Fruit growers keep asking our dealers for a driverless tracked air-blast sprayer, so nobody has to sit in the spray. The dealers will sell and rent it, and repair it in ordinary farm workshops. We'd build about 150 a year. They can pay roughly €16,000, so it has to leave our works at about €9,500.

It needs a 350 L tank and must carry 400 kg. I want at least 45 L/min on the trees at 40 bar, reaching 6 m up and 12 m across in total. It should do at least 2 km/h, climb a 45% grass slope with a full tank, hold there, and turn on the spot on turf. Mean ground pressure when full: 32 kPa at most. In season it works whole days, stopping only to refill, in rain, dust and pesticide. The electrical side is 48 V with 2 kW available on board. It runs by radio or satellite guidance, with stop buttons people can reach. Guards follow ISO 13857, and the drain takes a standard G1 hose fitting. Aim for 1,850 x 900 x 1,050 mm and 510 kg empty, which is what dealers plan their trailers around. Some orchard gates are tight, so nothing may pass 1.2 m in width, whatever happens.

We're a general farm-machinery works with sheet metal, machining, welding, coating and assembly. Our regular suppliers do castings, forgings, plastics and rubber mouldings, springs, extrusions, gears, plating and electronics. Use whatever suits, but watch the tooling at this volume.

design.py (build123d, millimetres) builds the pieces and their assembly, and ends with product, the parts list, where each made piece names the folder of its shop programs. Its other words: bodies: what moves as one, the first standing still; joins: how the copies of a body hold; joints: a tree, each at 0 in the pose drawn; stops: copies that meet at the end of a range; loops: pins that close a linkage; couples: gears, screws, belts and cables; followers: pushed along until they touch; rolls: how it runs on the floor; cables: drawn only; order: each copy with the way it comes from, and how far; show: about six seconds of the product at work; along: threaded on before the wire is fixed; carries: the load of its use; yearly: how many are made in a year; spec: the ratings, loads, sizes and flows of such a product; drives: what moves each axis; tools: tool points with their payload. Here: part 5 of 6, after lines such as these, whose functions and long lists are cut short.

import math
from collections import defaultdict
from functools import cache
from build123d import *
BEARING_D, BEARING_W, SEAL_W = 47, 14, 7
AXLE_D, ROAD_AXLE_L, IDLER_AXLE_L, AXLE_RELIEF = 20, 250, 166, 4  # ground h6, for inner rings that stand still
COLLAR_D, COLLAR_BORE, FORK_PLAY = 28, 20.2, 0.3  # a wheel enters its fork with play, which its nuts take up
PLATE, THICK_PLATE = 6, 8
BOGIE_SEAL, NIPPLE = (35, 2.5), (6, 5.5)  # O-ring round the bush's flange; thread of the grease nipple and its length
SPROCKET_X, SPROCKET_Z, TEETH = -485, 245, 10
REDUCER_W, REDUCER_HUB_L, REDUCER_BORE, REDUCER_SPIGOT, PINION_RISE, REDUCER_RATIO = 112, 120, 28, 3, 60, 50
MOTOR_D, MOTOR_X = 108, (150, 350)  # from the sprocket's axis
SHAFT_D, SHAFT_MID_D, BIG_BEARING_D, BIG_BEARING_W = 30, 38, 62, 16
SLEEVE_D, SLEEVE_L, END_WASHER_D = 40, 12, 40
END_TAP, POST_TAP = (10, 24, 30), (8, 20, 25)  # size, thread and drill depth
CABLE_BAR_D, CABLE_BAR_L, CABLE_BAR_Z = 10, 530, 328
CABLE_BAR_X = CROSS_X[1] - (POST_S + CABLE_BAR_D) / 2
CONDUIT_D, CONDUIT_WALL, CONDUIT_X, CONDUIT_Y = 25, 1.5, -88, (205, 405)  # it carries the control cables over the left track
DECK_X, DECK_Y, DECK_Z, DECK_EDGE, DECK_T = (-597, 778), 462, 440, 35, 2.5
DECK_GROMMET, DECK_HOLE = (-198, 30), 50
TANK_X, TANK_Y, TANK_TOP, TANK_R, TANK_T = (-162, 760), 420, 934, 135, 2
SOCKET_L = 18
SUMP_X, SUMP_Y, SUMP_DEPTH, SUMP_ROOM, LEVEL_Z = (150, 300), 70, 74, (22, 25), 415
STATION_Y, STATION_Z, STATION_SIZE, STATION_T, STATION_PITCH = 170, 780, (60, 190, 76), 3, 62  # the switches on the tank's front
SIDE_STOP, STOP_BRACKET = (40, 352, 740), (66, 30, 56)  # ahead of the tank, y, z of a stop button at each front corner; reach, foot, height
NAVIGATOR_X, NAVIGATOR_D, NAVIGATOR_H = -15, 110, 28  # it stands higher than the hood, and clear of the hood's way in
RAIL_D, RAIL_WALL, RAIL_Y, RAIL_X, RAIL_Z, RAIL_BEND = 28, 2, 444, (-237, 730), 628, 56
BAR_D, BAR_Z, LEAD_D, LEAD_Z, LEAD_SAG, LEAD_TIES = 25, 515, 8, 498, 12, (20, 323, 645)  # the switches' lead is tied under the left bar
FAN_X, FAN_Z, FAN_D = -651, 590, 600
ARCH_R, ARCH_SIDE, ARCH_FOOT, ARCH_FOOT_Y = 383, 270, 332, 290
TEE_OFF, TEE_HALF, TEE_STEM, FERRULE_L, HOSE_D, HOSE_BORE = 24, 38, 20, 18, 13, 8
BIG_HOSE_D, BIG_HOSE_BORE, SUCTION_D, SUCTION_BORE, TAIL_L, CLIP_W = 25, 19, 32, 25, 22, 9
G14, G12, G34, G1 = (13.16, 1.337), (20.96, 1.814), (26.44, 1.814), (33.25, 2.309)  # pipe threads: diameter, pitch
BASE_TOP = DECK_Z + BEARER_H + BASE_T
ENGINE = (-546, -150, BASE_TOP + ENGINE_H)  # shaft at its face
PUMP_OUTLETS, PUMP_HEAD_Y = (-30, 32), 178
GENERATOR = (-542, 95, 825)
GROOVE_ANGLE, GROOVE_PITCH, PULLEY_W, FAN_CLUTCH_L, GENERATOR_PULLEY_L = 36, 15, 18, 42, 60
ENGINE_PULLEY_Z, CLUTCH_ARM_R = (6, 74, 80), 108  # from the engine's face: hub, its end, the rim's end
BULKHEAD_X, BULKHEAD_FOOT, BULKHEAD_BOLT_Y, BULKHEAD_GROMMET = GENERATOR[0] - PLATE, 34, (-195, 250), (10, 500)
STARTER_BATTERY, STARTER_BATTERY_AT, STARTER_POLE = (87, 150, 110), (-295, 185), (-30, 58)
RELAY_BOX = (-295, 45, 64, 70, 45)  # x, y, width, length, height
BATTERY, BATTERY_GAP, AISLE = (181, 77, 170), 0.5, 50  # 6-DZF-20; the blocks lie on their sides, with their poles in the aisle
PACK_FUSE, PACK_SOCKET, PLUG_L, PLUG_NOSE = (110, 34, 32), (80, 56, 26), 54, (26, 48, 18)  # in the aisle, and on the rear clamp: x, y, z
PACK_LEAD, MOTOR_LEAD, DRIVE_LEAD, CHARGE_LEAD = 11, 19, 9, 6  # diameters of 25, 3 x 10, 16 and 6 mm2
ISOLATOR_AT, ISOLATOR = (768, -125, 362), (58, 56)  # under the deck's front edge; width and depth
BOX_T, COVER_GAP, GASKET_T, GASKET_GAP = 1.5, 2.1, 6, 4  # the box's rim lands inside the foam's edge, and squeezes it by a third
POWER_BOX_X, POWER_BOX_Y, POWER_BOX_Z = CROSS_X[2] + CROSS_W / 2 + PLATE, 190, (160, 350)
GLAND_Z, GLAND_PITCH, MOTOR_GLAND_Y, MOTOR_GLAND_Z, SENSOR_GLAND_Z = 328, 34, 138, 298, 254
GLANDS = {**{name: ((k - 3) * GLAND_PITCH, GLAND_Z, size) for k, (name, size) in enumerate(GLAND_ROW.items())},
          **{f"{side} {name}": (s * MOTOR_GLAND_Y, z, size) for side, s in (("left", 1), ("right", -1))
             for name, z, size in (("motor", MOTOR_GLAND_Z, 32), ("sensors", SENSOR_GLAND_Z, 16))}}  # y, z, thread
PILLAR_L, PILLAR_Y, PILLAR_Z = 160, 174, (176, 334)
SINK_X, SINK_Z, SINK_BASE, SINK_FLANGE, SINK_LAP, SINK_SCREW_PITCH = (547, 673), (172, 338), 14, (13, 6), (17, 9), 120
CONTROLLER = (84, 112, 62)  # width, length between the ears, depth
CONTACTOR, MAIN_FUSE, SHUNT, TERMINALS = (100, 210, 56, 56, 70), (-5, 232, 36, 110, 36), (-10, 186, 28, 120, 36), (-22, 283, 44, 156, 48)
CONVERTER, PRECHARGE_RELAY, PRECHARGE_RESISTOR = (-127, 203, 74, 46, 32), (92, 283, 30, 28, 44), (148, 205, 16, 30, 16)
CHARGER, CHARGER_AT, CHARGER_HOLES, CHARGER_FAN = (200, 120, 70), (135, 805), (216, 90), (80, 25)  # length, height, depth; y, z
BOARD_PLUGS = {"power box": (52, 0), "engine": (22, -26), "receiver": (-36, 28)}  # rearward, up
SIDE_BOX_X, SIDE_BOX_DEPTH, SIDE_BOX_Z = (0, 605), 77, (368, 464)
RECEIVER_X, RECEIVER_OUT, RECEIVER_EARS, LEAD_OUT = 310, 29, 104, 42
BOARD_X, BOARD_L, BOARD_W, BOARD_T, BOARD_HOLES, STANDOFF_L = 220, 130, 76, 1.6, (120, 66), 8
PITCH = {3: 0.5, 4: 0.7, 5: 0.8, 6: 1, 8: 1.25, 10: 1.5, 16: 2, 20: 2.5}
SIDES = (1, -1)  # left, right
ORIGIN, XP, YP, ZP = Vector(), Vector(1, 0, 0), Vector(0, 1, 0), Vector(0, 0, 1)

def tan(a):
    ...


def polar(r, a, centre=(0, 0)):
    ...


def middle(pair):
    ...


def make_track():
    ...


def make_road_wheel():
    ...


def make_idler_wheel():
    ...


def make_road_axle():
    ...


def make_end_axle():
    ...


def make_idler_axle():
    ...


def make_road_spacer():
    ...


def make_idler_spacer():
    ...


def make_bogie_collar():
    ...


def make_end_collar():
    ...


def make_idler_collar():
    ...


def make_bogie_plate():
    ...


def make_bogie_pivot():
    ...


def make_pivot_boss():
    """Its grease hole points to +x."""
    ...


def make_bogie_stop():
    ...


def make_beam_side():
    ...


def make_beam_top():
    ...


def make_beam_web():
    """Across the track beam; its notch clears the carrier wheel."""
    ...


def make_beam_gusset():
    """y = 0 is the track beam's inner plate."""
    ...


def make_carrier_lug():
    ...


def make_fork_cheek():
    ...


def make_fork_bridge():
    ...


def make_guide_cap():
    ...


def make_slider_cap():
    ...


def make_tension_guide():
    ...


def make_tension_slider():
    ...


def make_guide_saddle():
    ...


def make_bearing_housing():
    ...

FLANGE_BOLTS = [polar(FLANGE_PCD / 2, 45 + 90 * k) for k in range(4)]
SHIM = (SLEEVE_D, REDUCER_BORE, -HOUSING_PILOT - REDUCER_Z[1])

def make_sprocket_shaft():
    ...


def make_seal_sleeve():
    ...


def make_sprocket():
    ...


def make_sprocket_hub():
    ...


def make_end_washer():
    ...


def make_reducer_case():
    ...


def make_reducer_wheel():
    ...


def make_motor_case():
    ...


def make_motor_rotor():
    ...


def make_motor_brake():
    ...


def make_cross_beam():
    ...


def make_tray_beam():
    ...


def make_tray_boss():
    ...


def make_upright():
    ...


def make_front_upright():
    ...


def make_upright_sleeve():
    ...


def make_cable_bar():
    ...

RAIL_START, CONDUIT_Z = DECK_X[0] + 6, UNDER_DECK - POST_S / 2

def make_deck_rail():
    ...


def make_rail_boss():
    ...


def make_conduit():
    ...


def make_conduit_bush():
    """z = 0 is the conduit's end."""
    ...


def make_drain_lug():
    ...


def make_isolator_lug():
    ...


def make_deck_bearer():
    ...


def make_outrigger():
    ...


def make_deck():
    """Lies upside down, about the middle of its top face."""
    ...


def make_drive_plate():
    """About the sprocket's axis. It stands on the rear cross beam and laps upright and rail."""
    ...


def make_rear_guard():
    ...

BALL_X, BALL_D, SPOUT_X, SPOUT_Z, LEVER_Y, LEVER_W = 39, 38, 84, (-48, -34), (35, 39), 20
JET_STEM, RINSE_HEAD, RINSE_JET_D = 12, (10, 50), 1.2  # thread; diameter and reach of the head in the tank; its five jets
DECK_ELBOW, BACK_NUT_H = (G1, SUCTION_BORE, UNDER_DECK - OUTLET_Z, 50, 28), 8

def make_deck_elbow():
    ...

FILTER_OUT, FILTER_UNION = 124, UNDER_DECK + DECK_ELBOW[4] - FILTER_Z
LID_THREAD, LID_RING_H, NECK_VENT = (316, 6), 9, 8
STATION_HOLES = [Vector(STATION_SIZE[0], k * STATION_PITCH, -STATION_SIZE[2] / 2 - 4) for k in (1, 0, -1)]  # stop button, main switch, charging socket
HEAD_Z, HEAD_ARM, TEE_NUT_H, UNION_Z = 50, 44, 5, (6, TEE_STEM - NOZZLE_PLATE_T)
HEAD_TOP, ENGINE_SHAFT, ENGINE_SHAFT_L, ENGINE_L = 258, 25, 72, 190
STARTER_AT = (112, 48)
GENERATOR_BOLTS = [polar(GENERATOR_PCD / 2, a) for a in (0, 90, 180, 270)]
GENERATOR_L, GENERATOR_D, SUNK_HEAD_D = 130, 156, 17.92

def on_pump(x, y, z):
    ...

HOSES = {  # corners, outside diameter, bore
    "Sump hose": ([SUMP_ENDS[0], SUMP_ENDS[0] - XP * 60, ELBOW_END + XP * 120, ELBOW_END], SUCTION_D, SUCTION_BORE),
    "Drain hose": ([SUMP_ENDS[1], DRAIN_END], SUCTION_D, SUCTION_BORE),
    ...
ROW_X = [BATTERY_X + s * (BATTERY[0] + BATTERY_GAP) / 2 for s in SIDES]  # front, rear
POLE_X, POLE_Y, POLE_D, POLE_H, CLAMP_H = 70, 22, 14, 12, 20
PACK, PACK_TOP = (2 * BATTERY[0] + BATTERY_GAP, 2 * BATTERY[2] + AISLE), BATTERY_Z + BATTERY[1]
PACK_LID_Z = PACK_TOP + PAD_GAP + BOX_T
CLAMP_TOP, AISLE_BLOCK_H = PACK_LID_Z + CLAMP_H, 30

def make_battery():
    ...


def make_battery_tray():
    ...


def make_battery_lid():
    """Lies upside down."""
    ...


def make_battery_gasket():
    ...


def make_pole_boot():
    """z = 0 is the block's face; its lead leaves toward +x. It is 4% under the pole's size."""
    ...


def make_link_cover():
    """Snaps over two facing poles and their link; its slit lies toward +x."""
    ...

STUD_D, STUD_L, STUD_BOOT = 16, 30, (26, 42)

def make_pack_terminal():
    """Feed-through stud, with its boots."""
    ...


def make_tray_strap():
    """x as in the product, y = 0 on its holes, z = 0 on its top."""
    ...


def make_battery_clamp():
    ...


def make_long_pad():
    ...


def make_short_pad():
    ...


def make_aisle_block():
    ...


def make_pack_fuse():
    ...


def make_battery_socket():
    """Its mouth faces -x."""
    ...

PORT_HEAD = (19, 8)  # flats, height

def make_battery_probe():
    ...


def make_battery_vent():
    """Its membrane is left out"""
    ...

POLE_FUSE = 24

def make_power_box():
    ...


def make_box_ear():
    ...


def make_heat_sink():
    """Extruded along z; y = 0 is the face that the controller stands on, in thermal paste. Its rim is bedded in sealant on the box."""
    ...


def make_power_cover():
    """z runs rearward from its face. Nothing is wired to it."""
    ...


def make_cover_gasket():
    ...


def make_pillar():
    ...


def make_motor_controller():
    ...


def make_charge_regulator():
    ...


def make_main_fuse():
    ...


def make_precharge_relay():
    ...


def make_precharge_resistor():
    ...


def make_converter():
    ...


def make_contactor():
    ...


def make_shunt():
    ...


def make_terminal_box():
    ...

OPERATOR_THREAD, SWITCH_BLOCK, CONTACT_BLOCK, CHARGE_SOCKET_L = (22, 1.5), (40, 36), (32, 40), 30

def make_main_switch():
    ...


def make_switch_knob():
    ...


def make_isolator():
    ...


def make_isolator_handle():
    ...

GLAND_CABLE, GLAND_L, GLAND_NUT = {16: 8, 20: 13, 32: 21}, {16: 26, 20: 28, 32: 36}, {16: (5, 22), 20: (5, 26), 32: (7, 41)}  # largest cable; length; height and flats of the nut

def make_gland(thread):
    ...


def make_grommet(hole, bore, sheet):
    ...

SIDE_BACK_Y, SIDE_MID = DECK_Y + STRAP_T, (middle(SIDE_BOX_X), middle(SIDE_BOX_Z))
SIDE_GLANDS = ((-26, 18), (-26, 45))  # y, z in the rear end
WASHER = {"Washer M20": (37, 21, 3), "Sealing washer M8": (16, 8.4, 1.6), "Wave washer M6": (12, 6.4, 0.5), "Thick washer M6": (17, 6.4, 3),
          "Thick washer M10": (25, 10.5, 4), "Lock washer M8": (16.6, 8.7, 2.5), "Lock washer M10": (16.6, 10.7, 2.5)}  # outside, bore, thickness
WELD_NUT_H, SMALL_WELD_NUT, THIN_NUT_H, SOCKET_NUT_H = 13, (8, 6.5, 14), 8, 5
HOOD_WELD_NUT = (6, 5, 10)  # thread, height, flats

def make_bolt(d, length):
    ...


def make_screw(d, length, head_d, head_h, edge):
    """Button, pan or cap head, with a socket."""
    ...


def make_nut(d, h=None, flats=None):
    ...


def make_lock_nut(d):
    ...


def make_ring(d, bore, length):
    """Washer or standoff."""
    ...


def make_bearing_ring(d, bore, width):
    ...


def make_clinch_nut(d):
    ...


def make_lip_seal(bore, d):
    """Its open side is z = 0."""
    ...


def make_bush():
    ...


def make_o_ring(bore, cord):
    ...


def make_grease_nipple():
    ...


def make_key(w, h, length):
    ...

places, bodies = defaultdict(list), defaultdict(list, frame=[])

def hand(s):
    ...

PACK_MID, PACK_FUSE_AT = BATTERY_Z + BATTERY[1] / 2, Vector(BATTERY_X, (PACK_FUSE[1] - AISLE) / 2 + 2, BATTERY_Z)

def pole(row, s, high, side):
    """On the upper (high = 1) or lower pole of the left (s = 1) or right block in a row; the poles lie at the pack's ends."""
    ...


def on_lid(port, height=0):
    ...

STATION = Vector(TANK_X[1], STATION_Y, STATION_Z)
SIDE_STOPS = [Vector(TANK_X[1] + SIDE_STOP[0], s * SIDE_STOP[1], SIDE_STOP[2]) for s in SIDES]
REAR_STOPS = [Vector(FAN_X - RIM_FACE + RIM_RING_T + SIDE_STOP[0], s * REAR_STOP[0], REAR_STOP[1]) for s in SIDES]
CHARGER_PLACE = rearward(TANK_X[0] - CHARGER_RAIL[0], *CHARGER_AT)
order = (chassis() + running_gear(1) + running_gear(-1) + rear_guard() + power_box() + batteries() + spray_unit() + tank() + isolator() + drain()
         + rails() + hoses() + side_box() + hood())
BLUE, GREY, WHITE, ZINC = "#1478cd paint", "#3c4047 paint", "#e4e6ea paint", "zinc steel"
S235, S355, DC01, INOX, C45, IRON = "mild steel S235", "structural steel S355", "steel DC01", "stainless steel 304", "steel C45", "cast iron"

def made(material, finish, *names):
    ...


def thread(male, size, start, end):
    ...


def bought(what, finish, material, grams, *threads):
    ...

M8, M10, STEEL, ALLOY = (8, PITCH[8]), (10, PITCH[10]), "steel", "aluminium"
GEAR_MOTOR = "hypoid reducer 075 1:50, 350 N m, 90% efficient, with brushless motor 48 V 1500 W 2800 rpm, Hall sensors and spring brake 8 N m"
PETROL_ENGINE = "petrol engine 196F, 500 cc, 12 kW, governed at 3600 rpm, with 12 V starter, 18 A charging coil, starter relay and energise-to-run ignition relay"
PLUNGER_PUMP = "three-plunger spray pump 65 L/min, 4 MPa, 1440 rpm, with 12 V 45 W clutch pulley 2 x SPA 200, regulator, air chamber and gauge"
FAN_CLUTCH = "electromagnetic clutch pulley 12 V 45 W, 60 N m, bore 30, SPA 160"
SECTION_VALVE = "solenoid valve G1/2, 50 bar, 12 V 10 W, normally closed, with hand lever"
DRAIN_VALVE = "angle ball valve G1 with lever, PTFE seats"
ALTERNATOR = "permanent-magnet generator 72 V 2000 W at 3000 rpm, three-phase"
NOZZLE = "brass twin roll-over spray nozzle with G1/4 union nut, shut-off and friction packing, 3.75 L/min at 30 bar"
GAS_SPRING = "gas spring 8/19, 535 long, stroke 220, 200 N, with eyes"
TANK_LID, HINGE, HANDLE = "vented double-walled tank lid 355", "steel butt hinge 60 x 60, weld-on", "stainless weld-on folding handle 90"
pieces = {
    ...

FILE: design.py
    "End wheel": {"folder": "road_wheel", "material": IRON, "finish": GREY},
    **made(IRON, GREY, "Idler wheel", "Bearing housing"),
    **made(IRON, "blackened steel", "Engine pulley"),
    **made(C45, ZINC, "Road axle", "End axle", "Idler axle", "Bogie pivot", "Sprocket shaft", "Fan shaft"),
    **made(S235, ZINC, "Road spacer", "Idler spacer", "Bogie collar", "End collar", "Idler collar", "Seal sleeve", "Fan sleeve", "End washer", "Nut bar"),
    **made(S235, BLUE, "Back plate", "Nozzle plate", "Spacer rod", "Seat ring", "Duct ring", "Duct rim", "Engine base", "Base bearer", "Base lug", "Base gusset",
           "Generator post", "Seat tube", "Guard rib", "Base beam", "Engine bearer", "Screen coil", "Screen spoke",
           "Rear stop bracket"),
    **made(DC01, BLUE, "Outlet floor", "Cone", "Duct"),
    **made(INOX, BLUE, "Tank shell", "Tank floor", "Tank rear", "Tank front", "Hood bracket", "Tank lug", "Sump", "Sump end", "Switch bracket",
           "Stop bracket", "Charger rail"),
    **made(INOX, "stainless steel", "Tank baffle", "Agitator pipe", "Pipe cap"),
    **made(S235, WHITE, "Rail hoop", "Rail bar", "Bumper", "Bumper brace", "Guard coil", "Guard spoke", "Guard loop", "Guard disc"),
    **made(DC01, WHITE, "Hood", "Hood panel", "Hood lug"),
    **made("PA6-GF30", "#c3ccc0 plastic", "Fan blade"),
    **made("aluminium 6061-T6", "aluminium", "Fan hub", "Generator pulley"),
    **made("aluminium 6063-T6", "black anodised aluminium", "Heat sink"),
    **made("foam", "black foam", "Cover gasket", "Side gasket", "Battery gasket"),
    **made("FR4", "green", "Control board"),

    "Track": bought("rubber track 180 x 60 x 49 with steel cords and cores", "black rubber", "rubber", 18000),
    "Reducer case": bought(GEAR_MOTOR, "#8a9096 paint", ALLOY, 7300,
                           *[thread(False, M8, (u, s * REDUCER_W / 2, v), (u, s * (REDUCER_W / 2 - 20), v)) for s in SIDES for u, v in FLANGE_BOLTS]),
    "Reducer wheel": bought(GEAR_MOTOR, STEEL, STEEL, 1900),
    "Motor case": bought(GEAR_MOTOR, "#5d6a63 paint", ALLOY, 5800),
    "Motor rotor": bought(GEAR_MOTOR, STEEL, STEEL, 3400),
    "Motor brake": bought(GEAR_MOTOR, "black paint", STEEL, 1400),
    "Engine block": bought(PETROL_ENGINE, ALLOY, ALLOY, 14500),
    "Crankshaft": bought(PETROL_ENGINE, STEEL, STEEL, 11000, thread(False, M10, ZP * ENGINE_SHAFT_L, ZP * (ENGINE_SHAFT_L - END_TAP[1]))),
    "Valve cover": bought(PETROL_ENGINE, ZINC, STEEL, 300),
    "Cylinder cowl": bought(PETROL_ENGINE, "black paint", STEEL, 110),
    "Engine shroud": bought(PETROL_ENGINE, "black paint", STEEL, 2200),
    "Fuel tank": bought(PETROL_ENGINE, "black paint", STEEL, 2000),
    "Muffler": bought(PETROL_ENGINE, "black paint", STEEL, 2600),
    "Air cleaner": bought(PETROL_ENGINE, "black plastic", "PP", 700),
    "Starter": bought(PETROL_ENGINE, "black paint", STEEL, 1900),
    "Dipstick": bought(PETROL_ENGINE, "#e87a2a plastic", "PA6", 20),
    "Fan clutch": bought(FAN_CLUTCH, "blackened steel", STEEL, 2600),
    "Fan clutch coil": bought(FAN_CLUTCH, "black paint", STEEL, 900),
    "Fan belt": bought("cogged V-belt XPA 707", "black rubber", "rubber", 80),
    "Pump belt": bought("cogged V-belt XPA 1107, of a matched set", "black rubber", "rubber", 125),
    "Generator belt": bought("cogged V-belt XPA 932", "black rubber", "rubber", 105),
    "Generator case": bought(ALTERNATOR, ALLOY, ALLOY, 6500, *[thread(False, M8, (*p, 0), (*p, -18)) for p in GENERATOR_BOLTS]),
    "Generator rotor": bought(ALTERNATOR, STEEL, STEEL, 3500,
                              thread(False, M10, ZP * (PLATE + GENERATOR_PULLEY_L - 1), ZP * (PLATE + GENERATOR_PULLEY_L - 1 - END_TAP[1]))),
    "Pump case": bought(PLUNGER_PUMP, "#1d5c4c paint", IRON, 5200),
    "Pump base": bought(PLUNGER_PUMP, "black paint", STEEL, 1000),
    "Pump head": bought(PLUNGER_PUMP, "brass", "brass", 3800, *[thread(False, G12, (x, PUMP_HEAD_Y, 4), (x, PUMP_HEAD_Y - 16, 4)) for x in PUMP_OUTLETS]),
    "Pump crank": bought(PLUNGER_PUMP, "black paint", IRON, 5400),
    "Air chamber": bought(PLUNGER_PUMP, "stainless steel", INOX, 600),
    "Regulator": bought(PLUNGER_PUMP, "chrome", "brass", 500),
    "Gauge": bought(PLUNGER_PUMP, "chrome", INOX, 150),
    "Section valve": bought(SECTION_VALVE, "brass", "brass", 380, thread(True, G12, ORIGIN, YP * -12)),
    "Valve lever": bought(SECTION_VALVE, "#d22a32 plastic", "PA6", 3),
    "Nozzle body": bought(NOZZLE, "brass", "brass", 95, thread(False, G14, ZP * UNION_Z[0], ZP * UNION_Z[1])),
    "Nozzle head": bought(NOZZLE, "brass", "brass", 120),
    "Feed tee": bought("brass hose tee with crimp ferrules, G1/4 branch", "brass", "brass", 80, thread(True, G14, ORIGIN, ZP * -TEE_STEM)),
    "Feed elbow": bought("brass hose elbow with crimp ferrule, G1/4", "brass", "brass", 60, thread(True, G14, ORIGIN, ZP * -TEE_STEM)),
    "Thin nut G1_4": bought("brass lock nut G1/4", "brass", "brass", 8, thread(False, G14, ORIGIN, ZP * TEE_NUT_H)),
    **{name: bought(f"{'wire-spiral suction hose' if d > HOSE_D else 'braided 60 bar spray hose'} {bore} x {d}, {length} long", f"{colour} rubber", "rubber NBR",
                    round(length * (d * d - bore * bore) * 0.001))
       for name, d, bore, length, colour in (
           ("Arc hose", HOSE_D, HOSE_BORE, 95, "#1257c8"), ("Knee hose", HOSE_D, HOSE_BORE, 82, "#1257c8"), ("Drop hose", HOSE_D, HOSE_BORE, 80, "#1257c8"),
           *[(name, d, bore, round(sum((b - a).length for a, b in zip(p, p[1:]))), "#1257c8" if "feed" in name else "#d8281e") for name, (p, d, bore) in HOSES.items()])},
    **{f"Hose clip {d}": bought(f"worm-drive hose clip DIN 3017 for {d}", "stainless steel", INOX, d // 2) for d in (BIG_HOSE_D, SUCTION_D)},
    "Cable tie": bought("cable tie 4.8 x 160", "white plastic", "PA6", 1),
    "Lead tie": bought("cable tie 4.8 x 200", "white plastic", "PA6", 1),
    **{f"Socket {name}": bought(f"stainless weld socket {name.replace('_', '/')}", BLUE, INOX, grams, thread(False, size, ZP * SOCKET_L, ORIGIN))
       for name, size, grams in (("G1", G1, 55), ("G3_4", G34, 45), ("G1_4", G14, 25))},
    # The O-rings, fibre washers and flange seal that come with the pipe fittings and the filler ring are left out
    "Hose tail": bought("hose tail G1 x 25", "black plastic", "PP-GF30", 20, thread(True, G1, ORIGIN, ZP * -14)),
    "Deck elbow": bought("bulkhead hose elbow G1 x 25", "black plastic", "PP-GF30", 60, thread(True, G1, ORIGIN, ZP * -DECK_ELBOW[4])),
    "Back nut G1": bought("back nut G1", "black plastic", "PP-GF30", 6, thread(False, G1, ORIGIN, ZP * BACK_NUT_H)),
    "Drain valve": bought(DRAIN_VALVE, "brass", "brass", 620, thread(False, G1, ORIGIN, XP * 14), thread(False, G1, *[(SPOUT_X, 0, z) for z in SPOUT_Z])),
    "Drain lever": bought(DRAIN_VALVE, "#d22a32 paint", INOX, 170),
    "Level switch": bought("optical level switch G1/4, 12 V, open collector", "stainless steel", INOX, 35, thread(True, G14, ORIGIN, ZP * -12)),
    "Jet elbow": bought("return inlet with swivel hose elbow G3/4", "brass", "brass", 160, thread(True, G34, ORIGIN, ZP * -12)),
    "Rinse elbow": bought("rinse head with cock, swivel elbow G1/4 and crimp ferrule, 50 bar", "brass", "brass", 90, thread(True, G14, ORIGIN, ZP * -JET_STEM)),

    "Agitator tee": bought("brass swivel hose tee with crimp ferrules, G1/4 branch, 50 bar", "brass", "brass", 75, thread(True, G14, ORIGIN, ZP * -JET_STEM)),
    "Suction filter": bought("suction filter G1, 50 mesh, with union and shut-off", "black plastic", "PP", 450, thread(False, G1, ORIGIN, ZP * FILTER_UNION)),
    "Lid ring": bought("threaded filler ring 355 with seal", "black plastic", "PP", 400, thread(False, LID_THREAD, ZP * LID_RING_H, ZP * -20)),
    "Lid": bought(TANK_LID, "black plastic", "PP", 750, thread(True, LID_THREAD, ORIGIN, ZP * -24)),
    "Breather": bought(TANK_LID, "#d22a32 plastic", "PP", 120),
    "Strainer": bought("filler basket 300 x 150", "black plastic", "PP", 350),
    "Handle clip": bought(HANDLE, BLUE, INOX, 22),
    "Handle bail": bought(HANDLE, BLUE, INOX, 35),
    "Hinge fixed leaf": bought(HINGE, WHITE, S235, 45),
    "Hinge moving leaf": bought(HINGE, WHITE, S235, 35),
    "Stay tube": bought(GAS_SPRING, "black paint", STEEL, 190),
    "Stay rod": bought(GAS_SPRING, "chrome", STEEL, 115),
    "Stay pin": bought("shoulder screw ISO 7379 8 x 20", "blackened steel", STEEL, 15, thread(True, (6, PITCH[6]), ORIGIN, ZP * -11)),
    "Hand screw": bought("knurled thumb screw DIN 653 M6 x 12", "stainless steel", INOX, 20, thread(True, (6, PITCH[6]), ORIGIN, ZP * -12)),

    "Battery": bought("sealed lead-acid battery 6-DZF-20, 12 V 20 Ah", "#26303a plastic", "ABS", 6400),
    "Starter battery": bought("sealed starter battery YTZ14S, 12 V 11 Ah", "#26303a plastic", "PP", 3900,
                              thread(False, (6, PITCH[6]), *[(STARTER_POLE[0], -STARTER_POLE[1], STARTER_BATTERY[2] + POLE_H - depth) for depth in (0, 11)])),
    **{name: bought(f"self-adhesive rubber strip 32 x 6, {size - 10:g} long", "black rubber", "rubber EPDM", round(size / 4.5))
       for name, size in zip(("Long pad", "Short pad", "Starter pad"), (*PACK[::-1], STARTER_BATTERY[1]))},
    "Aisle block": bought("self-adhesive rubber buffer 50 x 50 x 30", "black rubber", "rubber EPDM", 90),
    "Pole boot": bought("battery terminal boot for 25 mm2", "black rubber", "rubber EPDM", 3),
    "Link cover": bought("snap-on cover for a battery link", "black rubber", "rubber EPDM", 6),
    "Pack fuse": bought("MEGA fuse 175 A 70 V in covered in-line holder with adhesive pad", "black plastic", "PBT", 110),
    "Pack terminal": bought("insulated feed-through stud M8, 250 A, M20 x 1.5, with seal and boots", "black plastic", "PA6", 60, thread(True, (20, 1.5), ORIGIN, ZP * -10)),
    "Battery probe": bought("screw-in temperature probe M16 x 1.5, NTC 10k, with seal", "black plastic", "PBT", 12, thread(True, (16, 1.5), ORIGIN, ZP * -10)),
    "Battery vent": bought("membrane vent M16 x 1.5, IP67", "black plastic", "PA6", 4, thread(True, (16, 1.5), ORIGIN, ZP * -10)),
    "Battery socket": bought("keyed battery connector 80 V 160 A with two pilot contacts, fixed half", "#8a9096 plastic", "PC", 110),
    "Battery plug": bought("keyed battery connector 80 V 160 A with two pilot contacts, free half", "#8a9096 plastic", "PC", 90),
    "Pole fuse": bought("battery terminal fuses 125 A and 30 A, 12 V, with cover", "#d22a32 plastic", "PBT", 60, thread(True, (6, PITCH[6]), ORIGIN, ZP * -9)),
    "Motor controller": bought("brushless motor controller 48 V 80 A, cooled through its base, with enable and Hall inputs, speed pulse and brake output", ALLOY, ALLOY, 850),
    "Charge regulator": bought("three-phase rectifier and charge regulator 58.8 V 40 A in a finned case with its own cooling fan, IP67, full output in air of 60 C, "
                               "with inputs for shunt and temperature probe", ALLOY, ALLOY, 2200),
    "Converter": bought("DC converter 48 V to 13.8 V 10 A, cooled through its base", ALLOY, ALLOY, 220),
    "Contactor": bought("DC contactor 48 V 150 A, coil 12 V 4 W", "black plastic", "PBT", 380),
    "Shunt": bought("current shunt 150 A 75 mV on its base, with cover", "black plastic", "PBT", 160),
    "Main fuse": bought("MEGA fuse 125 A 70 V in covered holder", "black plastic", "PBT", 120),
    "Terminal box": bought("terminal strip on its rail, with cover: 18 ways of 5.2 for 15 A, three fuse terminals of 8.2 and a 50 A MIDI fuse block",
                           "#8a9096 plastic", "PA6", 260),
    "Precharge relay": bought("DC relay 60 V 10 A, coil 12 V 1.8 W, with flanges", "black plastic", "PBT", 40),
    "Precharge resistor": bought("aluminium-clad resistor 100 ohm 25 W", ALLOY, ALLOY, 16),
    "Isolator": bought("battery isolator switch 60 V 250 A with early-break auxiliary contact and terminal cover, IP67", "black plastic", "PBT", 280,
                       thread(False, OPERATOR_THREAD, ORIGIN, ZP * 14)),
    "Isolator handle": bought("lockable rotary operator 22 mm for the isolator", "#d22a32 plastic", "PA6", 55, thread(True, OPERATOR_THREAD, ORIGIN, ZP * -16)),
    "Relay box": bought("sealed relay box with four relays 12 V 20 A, their fuses and terminals", "black plastic", "PBT", 260),
    "Main switch": bought("rotary switch block 60 V 10 A, IP65", "black plastic", "PBT", 70, thread(False, OPERATOR_THREAD, ORIGIN, ZP * 14)),
    "Charge socket": bought("charging socket 60 V 10 A, 22 mm, with cap", "black plastic", "PA6", 30, thread(True, OPERATOR_THREAD, ORIGIN, ZP * -CHARGE_SOCKET_L)),
    "Socket nut": bought("lock nut M22 x 1.5", "black plastic", "PA6", 2, thread(False, OPERATOR_THREAD, ORIGIN, ZP * SOCKET_NUT_H)),
    "Navigator": bought("RTK satellite receiver with antenna and inertial sensor, 12 V 2 W, serial, IP67, self-adhesive", "black plastic", "ASA", 250),
    "Switch knob": bought("rotary operator 22 mm for the main switch", "#d22a32 plastic", "PA6", 35, thread(True, OPERATOR_THREAD, ORIGIN, ZP * -12)),
    "Stop contacts": bought("stop switch block, 2 NC, 12 V 6 A, IP65", "black plastic", "PBT", 35, thread(False, OPERATOR_THREAD, ORIGIN, ZP * 14)),
    "Stop button": bought("emergency stop mushroom 40, 22 mm, twist release", "#d22a32 plastic", "PA6", 30, thread(True, OPERATOR_THREAD, ORIGIN, ZP * -12)),
    "Receiver": bought("radio receiver 2.4 GHz, 5 V, SBUS with fail-safe, IP67 with base gasket", "black plastic", "ASA", 110),
    "Pillar": bought(f"hexagon spacer M8 x {PILLAR_L}", ZINC, STEEL, 170, thread(False, M8, ORIGIN, ZP * 20), thread(False, M8, ZP * PILLAR_L, ZP * (PILLAR_L - 20))),
    **{f"Gland M{d}": bought(f"cable gland M{d} x 1.5, IP68", "black plastic", "PA6", d - 8, thread(True, (d, 1.5), ORIGIN, ZP * -10)) for d in GLAND_CABLE},
    **{f"Gland nut M{d}": bought(f"gland lock nut M{d} x 1.5", "black plastic", "PA6", 2, thread(False, (d, 1.5), ORIGIN, ZP * GLAND_NUT[d][0])) for d in GLAND_CABLE},
    "Deck grommet": bought("grommet 40 x 50", "black rubber", "rubber EPDM", 6),
    "Conduit bush": bought("push-in end bush for conduit 25", "black rubber", "rubber EPDM", 2),
    "Bulkhead grommet": bought("grommet 12 x 18", "black rubber", "rubber EPDM", 2),

    "Bearing 6204 inner ring": {"bought": "BEARING 6204"},
    "Bearing 6204 outer ring": {"bought": "BEARING 6204"},
    "Bearing 6206 inner ring": bought("ball bearing 6206-2RS C3, 30 x 62 x 16", STEEL, "bearing steel 100Cr6", 65),
    "Bearing 6206 outer ring": bought("ball bearing 6206-2RS C3, 30 x 62 x 16", STEEL, "bearing steel 100Cr6", 135),
    "Wheel seal": bought("lip seal 28 x 47 x 7", "black rubber", "rubber NBR", 10),
    "Shaft seal": bought("lip seal 40 x 62 x 7", "black rubber", "rubber NBR", 16),
    "Shim ring": bought("shim ring DIN 988 28 x 40 x 2", STEEL, STEEL, 10),
    "Bogie bush": bought("flanged plain bush 25 x 28 x 21.5, wrapped bronze with grease pockets", "bronze", "bronze", 28),
    "Bogie seal": {"bought": "ORING 35x2.5"},
    "Grease nipple": bought("grease nipple DIN 71412 A M6", ZINC, STEEL, 3, thread(True, (NIPPLE[0], PITCH[NIPPLE[0]]), ORIGIN, ZP * -NIPPLE[1])),
    "Weld nut M16": bought("weld nut DIN 929 M16", GREY, S235, 30, thread(False, (16, PITCH[16]), ORIGIN, ZP * WELD_NUT_H)),
    "Weld nut M8": bought("weld nut DIN 929 M8", BLUE, S235, 5, thread(False, M8, ORIGIN, ZP * SMALL_WELD_NUT[1])),
    "Weld nut M6": bought("stainless weld nut DIN 929 M6 A2", BLUE, INOX, 3, thread(False, (6, PITCH[6]), ORIGIN, ZP * HOOD_WELD_NUT[1])),
    **{f"Thick washer M{d}": bought(f"washer DIN 7349 M{d}", ZINC, STEEL, grams) for d, grams in ((6, 5), (10, 12))},
    **{f"Lock washer M{d}": bought(f"wedge-locking washer pair DIN 25201 M{d}", ZINC, STEEL, 2.5) for d in (8, 10)},
    "Sealing washer M8": {"bought": "NYLON M8"},
    "Wave washer M6": {"bought": "DIN137 M6"},
    "Thin nut M16": {"bought": "ISO4035 M16"},
    "Standoff M3": {"bought": f"STANDOFF M3x{STANDOFF_L}"},
    "Screw M5x10": {"bought": "ISO7380 M5x10"},
    "Screw M5x6": {"bought": "ISO7380 M5x6"},
    "Sunk screw M8x20": {"bought": "ISO10642 M8x20"},
    "Screw M3x6": {"bought": "ISO7045 M3x6"},
    "Cap screw M6x50": {"bought": "ISO4762 M6x50"},
    "Tapping screw 4.8x16": {"bought": "TAPPING 4.8x16"},
    **{name: {"bought": f"{standard} {name.split()[-1]}"} for name in places
       for kind, standard in (("Bolt M", "ISO4017"), ("Lock nut M", "ISO7040"), ("Washer M", "ISO7089"), ("Clinch nut M", "CLINCH")) if name.startswith(kind)},
    **{name: bought(f"parallel key DIN 6885 A {name.split()[-1]}", STEEL, C45, round(math.prod(map(int, name.split()[-1].split("x"))) * 0.0075))
       for name in places if name.startswith("Key ")},
}



def cable(d, *corners, colour="black"):
    """A cable along corners, bent to a little over three diameters."""
    p = [Vector(c) for c in corners]
    ways = [(b - a).normalized() for a, b in zip(p, p[1:])]
    through = [(p[0], ways[0])]
    for q, a, b in zip(p[1:], ways, ways[1:]):
        back = 3.2 * d * tan(a.get_angle(b) / 2)
        through += [(q - a * back, a), (q + b * back, b)]
    return {"d": d, "finish": f"{colour} rubber", "through": [["frame", [round(v, 1) for v in q], [round(v, 3) for v in w]] for q, w in through + [(p[-1], ways[-1])]]}


def face(unit, dy=0, dz=0):
    """A terminal on the front of a unit in the power box, from its middle."""
    return Vector(POWER_BOX_X + BOX_T + unit[4], unit[0] + dy, unit[1] + dz)


def flank(s, out, z):
    """A terminal on a motor controller, so far out from the box's back."""
    return Vector(POWER_BOX_X + out, s * (POWER_BOX_Y - CONTROLLER[2]), z)


def mouth(gland, dy=0):
    """Behind a gland, where its cable has come into line with it."""
    y, z, _ = GLANDS[gland]
    return Vector(POWER_BOX_X - 66, y + dy, z)


def across(start, out, end):
    """Corners from a gland or terminal to another, by way of a plane so far out from the box's back."""
    x = POWER_BOX_X + out
    return start, (x, start.Y, start.Z), (x, end.Y, end.Z), end


def aside(start, end):
    """Corners from a terminal on the back wall to one on a motor controller."""
    return start, (end.X, start.Y, start.Z), end


def sag(start, end):
    """The switches' lead between two of its ties."""
    return (start + 30, RAIL_Y, LEAD_Z), *[(start + (end - start) * u, RAIL_Y, LEAD_Z - LEAD_SAG) for u in (0.4, 0.6)], (end - 12, RAIL_Y, LEAD_Z)


def over_bar(d, y):
    return Vector(CABLE_BAR_X, y, CABLE_BAR_Z + (CABLE_BAR_D + d) / 2 + 1)


def from_plug(y, over):
    """With a loop that lets the tray down to the floor."""
    x = PLUG_X - 36
    return (PLUG_X, y, PACK_Z), (x, y, PACK_Z), (x, y, LOOP_Z), (x + 70, y, LOOP_Z), (300, over, LOOP_Z), (380, over, LOOP_Z)


def from_charger(out, y, dx, dy, low):
    """From the regulator's underside down through the deck's grommet."""
    x, z = CHARGER_PLACE.position.X - out, CHARGER_AT[1] - CHARGER[1] / 2
    return (x, y, z), (x, y, z - 30), *riser(dx, dy, low, 660)[::-1]


def riser(dx, dy, low, high):
    """Up through the deck's grommet."""
    return [(DECK_GROMMET[0] + dx, DECK_GROMMET[1] + dy, z) for z in (low, high)]


def over_track(dx):
    """Out through the conduit."""
    return [(CONDUIT_X + dx, y, CONDUIT_Z) for y in (CONDUIT_Y[0] - 25, CONDUIT_Y[1] + 18)]


def to_plug(name, out):
    """The last two corners of a lead that comes down on its plug on the board from out."""
    x, z = BOARD_X - BOARD_PLUGS[name][0], MID_Z + BOARD_PLUGS[name][1]
    return (x, out, z), (x, BOARD_Y, z)


def on_relays(x, y, z):
    """Down from z on to the relay box."""
    return (x, y, z), (x, y, BASE_TOP + RELAY_BOX[4])


LOOM_Z, LOOP_Z, PACK_Z = 338, 343, CLAMP_TOP + PACK_SOCKET[2] / 2  # the looms lie on the cable bar; their ties are left out
PLUG_X, SOCKET_X = ROW_X[1] - PACK_SOCKET[0] / 2 - PLUG_L, ROW_X[1] + PACK_SOCKET[0] / 2
CONTROLLER_X = middle(SINK_X) - CONTROLLER[0] / 2
ISOLATOR_STUDS = [Vector(ISOLATOR_AT) + (-ISOLATOR[1], dy, dz) for dy, dz in ((15, 16), (-15, 2), (-2, 23))]  # battery, load, auxiliary contact
BOARD_Y, LID_Y, MID_Z = SIDE_BACK_Y + STANDOFF_L + BOARD_T, SIDE_BACK_Y + LEAD_OUT, SIDE_MID[1]
GLAND_LINES = [(SIDE_BACK_Y + out, MID_Z + up) for up, out in SIDE_GLANDS]
SOLENOID = Vector(ENGINE) + (ENGINE_L - 40, STARTER_AT[0] + 40, STARTER_AT[1] + 38)
COILS = [on_pump(x, PUMP_HEAD_Y + 24, -42) for x in PUMP_OUTLETS]
RELAY_BACK, RELAY_FRONT = RELAY_BOX[0] - RELAY_BOX[3] / 2, RELAY_BOX[0] + RELAY_BOX[3] / 2
PUMP_COIL_AT, CLUTCH_ARM_AT = on_pump(-98, -46, -25), Vector(FAN_X + 11, CLUTCH_ARM_R - 17.5, FAN_Z - 10)
STARTER_PLUS, STARTER_MINUS = (Vector(*STARTER_BATTERY_AT, BASE_TOP) + (STARTER_POLE[0], s * STARTER_POLE[1], STARTER_BATTERY[2] + POLE_H) for s in (-1, 1))
FUSED, ENGINE_SIDE = STARTER_PLUS + ZP * POLE_FUSE / 2, ENGINE[1] + 88
STOP_BACKS = [p - YP * s * (STATION_T + CONTACT_BLOCK[1]) for s, p in zip(SIDES, SIDE_STOPS)]
FRONT_STOP = STATION + STATION_HOLES[0] - XP * (STATION_SIZE[0] - SIDE_STOP[0])
SWITCH = STATION + STATION_HOLES[1] - XP * (STATION_T + SWITCH_BLOCK[1] / 2)
LEVEL_END = Vector(middle(SUMP_X), -SUMP_Y - SOCKET_L - 24, LEVEL_Z)
REAR_ENDS = [p - YP * s * (STATION_T + CONTACT_BLOCK[1] / 2) - ZP * (CONTACT_BLOCK[0] / 2) for s, p in zip(SIDES, REAR_STOPS)]
UNDER_FAN = FAN_Z - ARCH_FOOT - 10

# Supply rails
#   48 V, 125 A: four batteries in series, with a 175 A fuse between two of them - plug - isolator - main fuse - contactor - both motor controllers - shunt (25 mm2).
#                The isolator's handle stands at the front edge, and the main fuse behind the power box's cover.
#   48 V, 0.6 A: pre-charge: the contactor's battery side - relay - 100 ohm - its load side. The board closes the contactor once the load side has 95% of the
#                battery's volts (1.2 s for 4 mF), and gives up after 3 s. If that side stays live with both open, the contactor has welded, and nothing starts.
#   58.8 V, 34 A: generator - three-core cable - rectifier and charge regulator - 6 mm2 - 50 A fuse on the strip - the contactor's battery side. The regulator reads
#                the shunt and the pack's probe, and lets 4 A into the batteries; the rest feeds the drives.
#   48 V, 5 A:   the contactor's battery side - fuse terminal - main switch - converter; the charging socket joins it through a fuse terminal of its own.
#   12 V, 10 A:  converter - fuse terminal - white cable - control board; from there by the yellow cable to navigator and level switch.
#   12 V, 18 A:  the engine's charging coil - starter battery - fuses on its pole - starter (60 A, 16 mm2) and relay box.
#   5 V, 0.5 A:  the board's regulator, for its processor and the receiver.
# Drives, inputs and outputs
#   Track motors, 37 A, 56 A peak by their setting: an 80 A controller each, by a cable of 3 x 10 mm2; Hall sensors and brake (48 V, 0.5 A) by an eight-core
#     cable to the same controller. Speed and direction come from the board by the white cable and the strip, and speed pulses go back.
#   Stop buttons, one facing out at each corner and one facing forward, in series with the isolator's auxiliary contact.
#     The rear two are reached by the yellow cable and the relay box's terminals. The buttons feed the board's
#     outputs and the controllers' enable inputs. Any one disables the controllers, and drops contactor, brakes, clutches, valves and the ignition relay.
#   Contactor coil 0.35 A and pre-charge relay 0.15 A: board, white cable, strip. Starter relay 0.6 A and ignition relay 0.2 A: board, yellow cable, relay box.
#   Fan clutch and pump clutch, 3.8 A each, and section valves, 0.8 A each: a relay each in the relay box, from the board by the yellow cable.
#     So the engine starts and charges without them, and the level switch in the sump drops the pump before it runs dry.
#   Receiver: board, three cores. Navigator: relay box, yellow cable, a serial port of its own.
cables = [
    # Battery pack, from plus to minus
    *[cable(PACK_LEAD, start, end, colour=colour) for s, port, colour in ((-1, "plus", "red"), (1, "minus", "black"))
      for start, end in ((pole(1, s, 1, XP), on_lid(port, PACK_MID + POLE_Y - PACK_LID_Z) + Vector(*polar(STUD_D / 2, 180 - s * 45))),
                         (on_lid(port, PACK_Z - PACK_LID_Z) - XP * STUD_BOOT[0] / 2, (SOCKET_X, s * 14, PACK_Z)))],
    *[cable(PACK_LEAD, pole(row, -1, -1, XP * -end), PACK_FUSE_AT + (end * PACK_FUSE[0] / 2, -10, BATTERY[1] / 2 - POLE_Y)) for row, end in enumerate(SIDES)],
    cable(PACK_LEAD, pole(0, -1, 1, YP), pole(0, 1, 1, -YP)),
    cable(PACK_LEAD, pole(0, 1, -1, -XP), pole(1, 1, -1, XP)),
    cable(4, on_lid("probe", PORT_HEAD[1]), on_lid("probe", PACK_Z - PACK_LID_Z), (SOCKET_X, 0, PACK_Z)),
    cable(PACK_LEAD, *from_plug(-14, ISOLATOR_STUDS[0].Y), ISOLATOR_STUDS[0] - XP * 240, ISOLATOR_STUDS[0], colour="red"),
    cable(PACK_LEAD, ISOLATOR_STUDS[1], (mouth("plus").X, ISOLATOR_STUDS[1].Y, ISOLATOR_STUDS[1].Z), *across(mouth("plus"), 95, face(MAIN_FUSE, -25)), colour="red"),
    cable(5, ISOLATOR_STUDS[2], (mouth("isolator").X - 20, ISOLATOR_STUDS[2].Y, ISOLATOR_STUDS[2].Z), *across(mouth("isolator") - XP * 20, 68, face(TERMINALS, -72, 8))),
    cable(PACK_LEAD, *from_plug(14, GLANDS["minus"][0]), *across(mouth("minus"), 135, face(SHUNT, 43))),
    # Power box
    cable(PACK_LEAD, *across(face(MAIN_FUSE, 25), 120, face(CONTACTOR, 10, 14)), colour="red"),
    *[cable(DRIVE_LEAD, *aside(face(CONTACTOR, 5 * s - 10, -6), flank(s, 103, 205)), colour="red") for s in SIDES],
    cable(PACK_LEAD, *aside(face(SHUNT, -43), flank(-1, 86, 220))),
    cable(DRIVE_LEAD, *[flank(s, 112, 258) for s in SIDES]),
    cable(CHARGE_LEAD, *across(face(TERMINALS, 66, -14), 94, face(CONTACTOR, -2, 22)), colour="red"),
    cable(3, *across(face(CONTACTOR, 20, 22), 84, face(PRECHARGE_RELAY, 8, -8)), colour="red"),
    cable(3, face(PRECHARGE_RELAY, 15, -8) - XP * 22, face(PRECHARGE_RELAY, 30, -8) - XP * 22,
          face(PRECHARGE_RESISTOR, -12, 30) + XP * 6, face(PRECHARGE_RESISTOR, -4, 15) - XP * 3),
    cable(3, face(PRECHARGE_RESISTOR, -8, -10) - XP * 6, face(PRECHARGE_RESISTOR, -20, -10) - XP * 6),
    cable(4, *across(face(PRECHARGE_RELAY, -6, 0), 64, face(TERMINALS, 72, 0))),
    cable(4, *across(face(CONTACTOR, -22, 6), 86, face(TERMINALS, 54, -14))),
    *[cable(4, *across(face(CONVERTER, dy, 16), 66, face(TERMINALS, dy - 92, -14)), colour=colour) for dy, colour in ((20, "red"), (28, "black"))],
    *[cable(4, *aside(face(TERMINALS, s * 45, -2), flank(s, 106, 281))) for s in SIDES],
    # Looms
    *[cable(MOTOR_LEAD, (SPROCKET_X + MOTOR_X[1] - 10, y, 370), (-115, y, 370), over_bar(MOTOR_LEAD, y), mouth(gland), (CONTROLLER_X, y, MOTOR_GLAND_Z))
      for gland, y in (("left motor", MOTOR_GLAND_Y), ("right motor", -MOTOR_GLAND_Y))],
    *[cable(8, (SPROCKET_X + MOTOR_X[1] - 10, s * 170, 370), (-115, s * 170, 370), over_bar(8, s * 170), (385, s * 170, 272), mouth(f"{hand(s)} sensors"),
            (CONTROLLER_X, s * MOTOR_GLAND_Y, SENSOR_GLAND_Z)) for s in SIDES],
    cable(13, *[(x, GENERATOR[1] - 45, GENERATOR[2]) for x in (GENERATOR[0] + GENERATOR_L, CHARGER_PLACE.position.X - CHARGER[2])]),
    *[cable(CHARGE_LEAD, *from_charger(out, 42, dx, dy, LOOM_Z), over_bar(CHARGE_LEAD, off), *across(mouth("charge", off), plane, end), colour=colour)
      for out, dx, dy, off, plane, end, colour in ((8, 13, -3, 3.1, 72, face(TERMINALS, 62, 12), "red"), (18, 7, -11, -3.1, 124, face(SHUNT, -32), "black"))],
    cable(5, *from_charger(28, 42, -2, -15, LOOM_Z), over_bar(5, GLANDS["sense"][0]), (100, GLANDS["sense"][0], GLAND_Z), *across(mouth("sense"), 82, face(SHUNT, 0, 6))),
    cable(4, *from_charger(40, 42, -15, -3, PACK_Z), (0, 0, PACK_Z), (PLUG_X, 0, PACK_Z)),
    cable(8, *across(mouth("control"), 96, face(TERMINALS, 36, 12))[::-1], over_bar(8, GLANDS["control"][0]), (-76, 122, LOOM_Z), (-76, 122, CONDUIT_Z), *over_track(4.5),
          (-75, *GLAND_LINES[0]), (50, *GLAND_LINES[0]), (100, LID_Y, MID_Z), *to_plug("power box", LID_Y), colour="white"),
    cable(8, *to_plug("engine", GLAND_LINES[1][0])[::-1], (-85, *GLAND_LINES[1]), (-90, DECK_Y, 390), *over_track(-4.5)[::-1],
          (CONDUIT_X - 4.5, 76, CONDUIT_Z), (CONDUIT_X - 4.5, 40, 388), *riser(6, 10, 388, 560), *on_relays(-280, 40, 560), colour="#d9cf7a"),
    cable(4, (RECEIVER_X, LID_Y, SIDE_BOX_Z[1]), (RECEIVER_X, LID_Y, MID_Z + BOARD_PLUGS["receiver"][1]), *to_plug("receiver", LID_Y)),
    # Switches
    cable(LEAD_D, *across(mouth("switches"), 84, face(TERMINALS, 14, 10))[::-1], (100, GLANDS["switches"][0], GLAND_Z), over_bar(LEAD_D, GLANDS["switches"][0]),
          *riser(-9, 5, LOOM_Z, 482), (-175, 90, 486),
          (-175, RAIL_Y, LEAD_Z), *[p for ends in zip((-170, *LEAD_TIES), LEAD_TIES) for p in sag(*ends)], (665, RAIL_Y, LEAD_Z),
          (700, TANK_Y + 5, LEAD_Z), (SWITCH.X, TANK_Y + 5, LEAD_Z), (SWITCH.X, SWITCH.Y, 560), SWITCH - ZP * SWITCH_BLOCK[0] / 2),
    *[cable(4, SWITCH + YP * s * SWITCH_BLOCK[0] / 2, SWITCH + YP * s * (STATION_PITCH - w / 2)) for s, w in zip(SIDES, (CONTACT_BLOCK[0], OPERATOR_THREAD[0]))],
    cable(5, FRONT_STOP + YP * CONTACT_BLOCK[0] / 2, STOP_BACKS[0]),
    cable(5, *[FRONT_STOP + (-16, 0, -down) for down in (CONTACT_BLOCK[0] / 2, 50)], *[(TANK_X[1] + 4, y, FRONT_STOP.Z - 50) for y in (190, -220)],
          STOP_BACKS[1] + YP * 25, STOP_BACKS[1]),
    # Rear stop buttons: down through the deck's grommet, over the rear guard and under the fan
    cable(4, (RELAY_FRONT, DECK_GROMMET[1] + 8, 508), *riser(-15, 8, 395, 508)[::-1],
          *[(x, DECK_GROMMET[1] + 8, z) for x, z in ((-622, 395), (-622, UNDER_FAN), (REAR_ENDS[0].X + 7, UNDER_FAN))],
          (REAR_ENDS[0].X + 7, REAR_ENDS[0].Y, UNDER_FAN), REAR_ENDS[0] + XP * 7),
    cable(4, REAR_ENDS[0] - XP * 7, *[(p.X - 7, p.Y, UNDER_FAN) for p in REAR_ENDS], REAR_ENDS[1] - XP * 7),
    cable(5, LEVEL_END, LEVEL_END - YP * 23, (150, -135, 398), (-206, -40, 398), *riser(-8, -8, 398, 500), (RELAY_FRONT, DECK_GROMMET[1] - 8, 500)),
    cable(5, (*polar(NAVIGATOR_D / 2, 195, (NAVIGATOR_X, 0)), TANK_TOP + 6), (TANK_X[0] - 12, -32, TANK_TOP + 6), (TANK_X[0] - 12, 0, 570), *on_relays(-300, 20, 570)),
    # Engine, clutches and valves
    cable(8, FUSED - YP * POLE_FUSE / 2, FUSED - YP * 52, SOLENOID + YP * 43, SOLENOID, colour="red"),
    cable(8, STARTER_MINUS, STARTER_MINUS + ZP * 36, (-300, 150, 632), (-300, -5, 632), (-380, -5, 560), (-380, ENGINE_SIDE, 560)),
    cable(5, FUSED + XP * POLE_FUSE / 2, FUSED + XP * 35, *on_relays(FUSED.X + 35, 65, FUSED.Z), colour="red"),
    cable(4, (-320, RELAY_BOX[1] - RELAY_BOX[2] / 2, 490), (-320, -10, 490), (-410, -10, 550), (-410, ENGINE_SIDE, 550)),
    cable(5, SOLENOID + (30, -14, 14), SOLENOID + (78, -14, 14), *on_relays(SOLENOID.X + 78, 25, SOLENOID.Z + 14)),
    cable(4, SOLENOID + (30, -44, 14), SOLENOID + (80, -44, 14), (SOLENOID.X + 80, ENGINE[1] + 108, ENGINE[2] + 65)),
    cable(5, (RELAY_BACK, 70, 490), (-365, 70, 490), (-385, 88, 490), (PUMP_COIL_AT.X, 88, 490), (PUMP_COIL_AT.X, 88, PUMP_COIL_AT.Z), PUMP_COIL_AT),
    cable(5, (RELAY_BACK, 20, BULKHEAD_GROMMET[1]), *[(x, *BULKHEAD_GROMMET) for x in (-440, -576)], (-600, 30, 486), (CLUTCH_ARM_AT.X, CLUTCH_ARM_AT.Y, 486), CLUTCH_ARM_AT),
    cable(5, (RELAY_FRONT, 68, 490), (RELAY_FRONT + 17, 68, 490), (RELAY_FRONT + 17, 365, 490), (COILS[1].X, COILS[1].Y, 490), COILS[1]),
    cable(5, COILS[1] + (-13, 0, 12), COILS[0] + (13, 0, 12)),
]

if __name__ == "__main__":
    assembly = Compound(children=[
        *[place * make_beam_side() for place in places["Beam side"]],  # Beam side
        *[place * make_pivot_boss() for place in places["Pivot boss"]],  # Pivot boss
        *[place * make_bogie_stop() for place in places["Bogie stop"]],  # Bogie stop
        *[place * make_beam_top() for place in places["Beam top"]],  # Beam top
        *[place * make_beam_web() for place in places["Beam web"]],  # Beam web
        *[place * make_beam_gusset() for place in places["Beam gusset"]],  # Beam gusset
        *[place * make_carrier_lug() for place in places["Carrier lug"]],  # Carrier lug
        *[place * make_guide_saddle() for place in places["Guide saddle"]],  # Guide saddle
        *[place * make_tension_guide() for place in places["Tension guide"]],  # Tension guide
        *[place * make_guide_cap() for place in places["Guide cap"]],  # Guide cap
        *[place * make_nut(16, WELD_NUT_H) for place in places["Weld nut M16"]],  # Weld nut M16
        *[place * make_cross_beam() for place in places["Cross beam"]],  # Cross beam
        *[place * make_tray_beam() for place in places["Tray beam"]],  # Tray beam
        *[place * make_deck_rail() for place in places["Deck rail"]],  # Deck rail
        *[place * make_deck_bearer() for place in places["Deck bearer"]],  # Deck bearer
        *[place * make_deck() for place in places["Deck"]],  # Deck
        *[place * make_upright() for place in places["Upright"]],  # Upright
        *[place * make_front_upright() for place in places["Front upright"]],  # Front upright
        *[place * make_outrigger() for place in places["Outrigger"]],  # Outrigger
        *[place * make_drive_plate() for place in places["Drive plate"]],  # Drive plate
        *[place * make_upright_sleeve() for place in places["Upright sleeve"]],  # Upright sleeve
        *[place * make_tray_boss() for place in places["Tray boss"]],  # Tray boss
        *[place * make_rail_boss() for place in places["Rail boss"]],  # Rail boss
        *[place * make_cable_bar() for place in places["Cable bar"]],  # Cable bar
        *[place * make_conduit() for place in places["Conduit"]],  # Conduit
        *[place * make_conduit_bush() for place in places["Conduit bush"]],  # Conduit bush
        *[place * make_drain_lug() for place in places["Drain lug"]],  # Drain lug
        *[place * make_isolator_lug() for place in places["Isolator lug"]],  # Isolator lug
        *[place * make_deck_elbow() for place in places["Deck elbow"]],  # Deck elbow
        *[place * make_nut(G1[0], BACK_NUT_H, 41) for place in places["Back nut G1"]],  # Back nut G1
        *[place * make_grommet(DECK_HOLE, 40, DECK_T) for place in places["Deck grommet"]],  # Deck grommet
        *[place * make_reducer_case() for place in places["Reducer case"]],  # Reducer case
        *[place * make_reducer_wheel() for place in places["Reducer wheel"]],  # Reducer wheel
        *[place * make_motor_case() for place in places["Motor case"]],  # Motor case
        *[place * make_motor_rotor() for place in places["Motor rotor"]],  # Motor rotor
        *[place * make_motor_brake() for place in places["Motor brake"]],  # Motor brake
        *[place * make_bearing_housing() for place in places["Bearing housing"]],  # Bearing housing
        *[place * make_sprocket_shaft() for place in places["Sprocket shaft"]],  # Sprocket shaft
        *[place * make_bearing_ring(41, SHAFT_D, BIG_BEARING_W) for place in places["Bearing 6206 inner ring"]],  # Bearing 6206 inner ring
        *[place * make_bearing_ring(BIG_BEARING_D, 41.6, BIG_BEARING_W) for place in places["Bearing 6206 outer ring"]],  # Bearing 6206 outer ring
        *[place * make_lip_seal(SLEEVE_D, BIG_BEARING_D) for place in places["Shaft seal"]],  # Shaft seal
        *[place * make_seal_sleeve() for place in places["Seal sleeve"]],  # Seal sleeve
        *[place * make_key(8, 7, 63) for place in places["Key 8x7x63"]],  # Key 8x7x63
        *[place * make_key(8, 7, 100) for place in places["Key 8x7x100"]],  # Key 8x7x100
        *[place * make_ring(*SHIM) for place in places["Shim ring"]],  # Shim ring
        *[place * make_sprocket_hub() for place in places["Sprocket hub"]],  # Sprocket hub
        *[place * make_sprocket() for place in places["Sprocket"]],  # Sprocket
        *[place * make_ring(*WASHER["Lock washer M8"]) for place in places["Lock washer M8"]],  # Lock washer M8
        *[place * make_bolt(8, 40) for place in places["Bolt M8x40"]],  # Bolt M8x40
        *[place * make_end_washer() for place in places["End washer"]],  # End washer
        *[place * make_ring(*WASHER["Lock washer M10"]) for place in places["Lock washer M10"]],  # Lock washer M10
        *[place * make_bolt(10, 25) for place in places["Bolt M10x25"]],  # Bolt M10x25
        *[place * make_track() for place in places["Track"]],  # Track
        *[place * make_bush() for place in places["Bogie bush"]],  # Bogie bush
        *[place * make_o_ring(*BOGIE_SEAL) for place in places["Bogie seal"]],  # Bogie seal
        *[place * make_grease_nipple() for place in places["Grease nipple"]],  # Grease nipple
        *[place * make_bogie_pivot() for place in places["Bogie pivot"]],  # Bogie pivot
        *[place * make_bogie_plate() for place in places["Bogie plate"]],  # Bogie plate
        *[place * make_ring(*WASHER["Thick washer M10"]) for place in places["Thick washer M10"]],  # Thick washer M10
        *[place * make_road_wheel() for place in places["Road wheel"]],  # Road wheel
        *[place * make_bearing_ring(28.6, AXLE_D, BEARING_W) for place in places["Bearing 6204 inner ring"]],  # Bearing 6204 inner ring
        *[place * make_bearing_ring(BEARING_D, 29.2, BEARING_W) for place in places["Bearing 6204 outer ring"]],  # Bearing 6204 outer ring
        *[place * make_lip_seal(COLLAR_D, BEARING_D) for place in places["Wheel seal"]],  # Wheel seal
        *[place * make_bogie_collar() for place in places["Bogie collar"]],  # Bogie collar
        *[place * make_ring(*WASHER["Washer M20"]) for place in places["Washer M20"]],  # Washer M20
        *[place * make_lock_nut(20) for place in places["Lock nut M20"]],  # Lock nut M20
        *[place * make_road_spacer() for place in places["Road spacer"]],  # Road spacer
        *[place * make_road_axle() for place in places["Road axle"]],  # Road axle
        *[place * make_road_wheel() for place in places["End wheel"]],  # End wheel
        *[place * make_end_collar() for place in places["End collar"]],  # End collar
        *[place * make_end_axle() for place in places["End axle"]],  # End axle
        *[place * make_idler_wheel() for place in places["Idler wheel"]],  # Idler wheel

        *[place * make_idler_collar() for place in places["Idler collar"]],  # Idler collar
        *[place * make_idler_spacer() for place in places["Idler spacer"]],  # Idler spacer
        *[place * make_idler_axle() for place in places["Idler axle"]],  # Idler axle
        *[place * make_tension_slider() for place in places["Tension slider"]],  # Tension slider
        *[place * make_slider_cap() for place in places["Slider cap"]],  # Slider cap
        *[place * make_fork_bridge() for place in places["Fork bridge"]],  # Fork bridge
        *[place * make_fork_cheek() for place in places["Fork cheek"]],  # Fork cheek
        *[place * make_bolt(16, 120) for place in places["Bolt M16x120"]],  # Bolt M16x120
        *[place * make_nut(16, THIN_NUT_H) for place in places["Thin nut M16"]],  # Thin nut M16
        *[place * make_rear_guard() for place in places["Rear guard"]],  # Rear guard
        *[place * make_bolt(8, 16) for place in places["Bolt M8x16"]],  # Bolt M8x16
        *[place * make_power_box() for place in places["Power box"]],  # Power box
        *[place * make_box_ear() for place in places["Box ear"]],  # Box ear
        *[place * make_heat_sink() for place in places["Heat sink"]],  # Heat sink
        *[place * make_clinch_nut(5) for place in places["Clinch nut M5"]],  # Clinch nut M5
        *[place * make_gland(16) for place in places["Gland M16"]],  # Gland M16
        *[place * make_nut(16, *GLAND_NUT[16]) for place in places["Gland nut M16"]],  # Gland nut M16
        *[place * make_gland(20) for place in places["Gland M20"]],  # Gland M20
        *[place * make_nut(20, *GLAND_NUT[20]) for place in places["Gland nut M20"]],  # Gland nut M20
        *[place * make_gland(32) for place in places["Gland M32"]],  # Gland M32
        *[place * make_nut(32, *GLAND_NUT[32]) for place in places["Gland nut M32"]],  # Gland nut M32
        *[place * make_motor_controller() for place in places["Motor controller"]],  # Motor controller
        *[place * make_charge_regulator() for place in places["Charge regulator"]],  # Charge regulator
        *[place * make_converter() for place in places["Converter"]],  # Converter
        *[place * make_contactor() for place in places["Contactor"]],  # Contactor
        *[place * make_shunt() for place in places["Shunt"]],  # Shunt
        *[place * make_main_fuse() for place in places["Main fuse"]],  # Main fuse
        *[place * make_precharge_relay() for place in places["Precharge relay"]],  # Precharge relay
        *[place * make_precharge_resistor() for place in places["Precharge resistor"]],  # Precharge resistor
        *[place * make_isolator() for place in places["Isolator"]],  # Isolator
        *[place * make_isolator_handle() for place in places["Isolator handle"]],  # Isolator handle
        *[place * make_terminal_box() for place in places["Terminal box"]],  # Terminal box
        *[place * make_screw(5, 10, 9.5, 2.75, 2.3) for place in places["Screw M5x10"]],  # Screw M5x10
        *[place * make_screw(5, 6, 9.5, 2.75, 2.3) for place in places["Screw M5x6"]],  # Screw M5x6
        *[place * make_power_cover() for place in places["Power cover"]],  # Power cover
        *[place * make_cover_gasket() for place in places["Cover gasket"]],  # Cover gasket
        *[place * make_ring(*WASHER["Sealing washer M8"]) for place in places["Sealing washer M8"]],  # Sealing washer M8
        *[place * make_bolt(8, 75) for place in places["Bolt M8x75"]],  # Bolt M8x75
        *[place * make_pillar() for place in places["Pillar"]],  # Pillar
        *[place * make_switch_knob() for place in places["Switch knob"]],  # Switch knob
        *[place * make_main_switch() for place in places["Main switch"]],  # Main switch
        *[place * make_tray_strap() for place in places["Tray strap"]],  # Tray strap
        *[place * make_battery_tray() for place in places["Battery tray"]],  # Battery tray
        *[place * make_battery() for place in places["Battery"]],  # Battery
        *[place * make_battery_clamp() for place in places["Battery clamp"]],  # Battery clamp
        *[place * make_long_pad() for place in places["Long pad"]],  # Long pad
        *[place * make_short_pad() for place in places["Short pad"]],  # Short pad
        *[place * make_aisle_block() for place in places["Aisle block"]],  # Aisle block
        *[place * make_battery_probe() for place in places["Battery probe"]],  # Battery probe
        *[place * make_battery_lid() for place in places["Battery lid"]],  # Battery lid
        *[place * make_battery_gasket() for place in places["Battery gasket"]],  # Battery gasket
        *[place * make_battery_vent() for place in places["Battery vent"]],  # Battery vent
        *[place * make_pack_terminal() for place in places["Pack terminal"]],  # Pack terminal
        *[place * make_pack_fuse() for place in places["Pack fuse"]],  # Pack fuse
        *[place * make_pole_boot() for place in places["Pole boot"]],  # Pole boot
        *[place * make_link_cover() for place in places["Link cover"]],  # Link cover
        *[place * make_battery_socket() for place in places["Battery socket"]],  # Battery socket
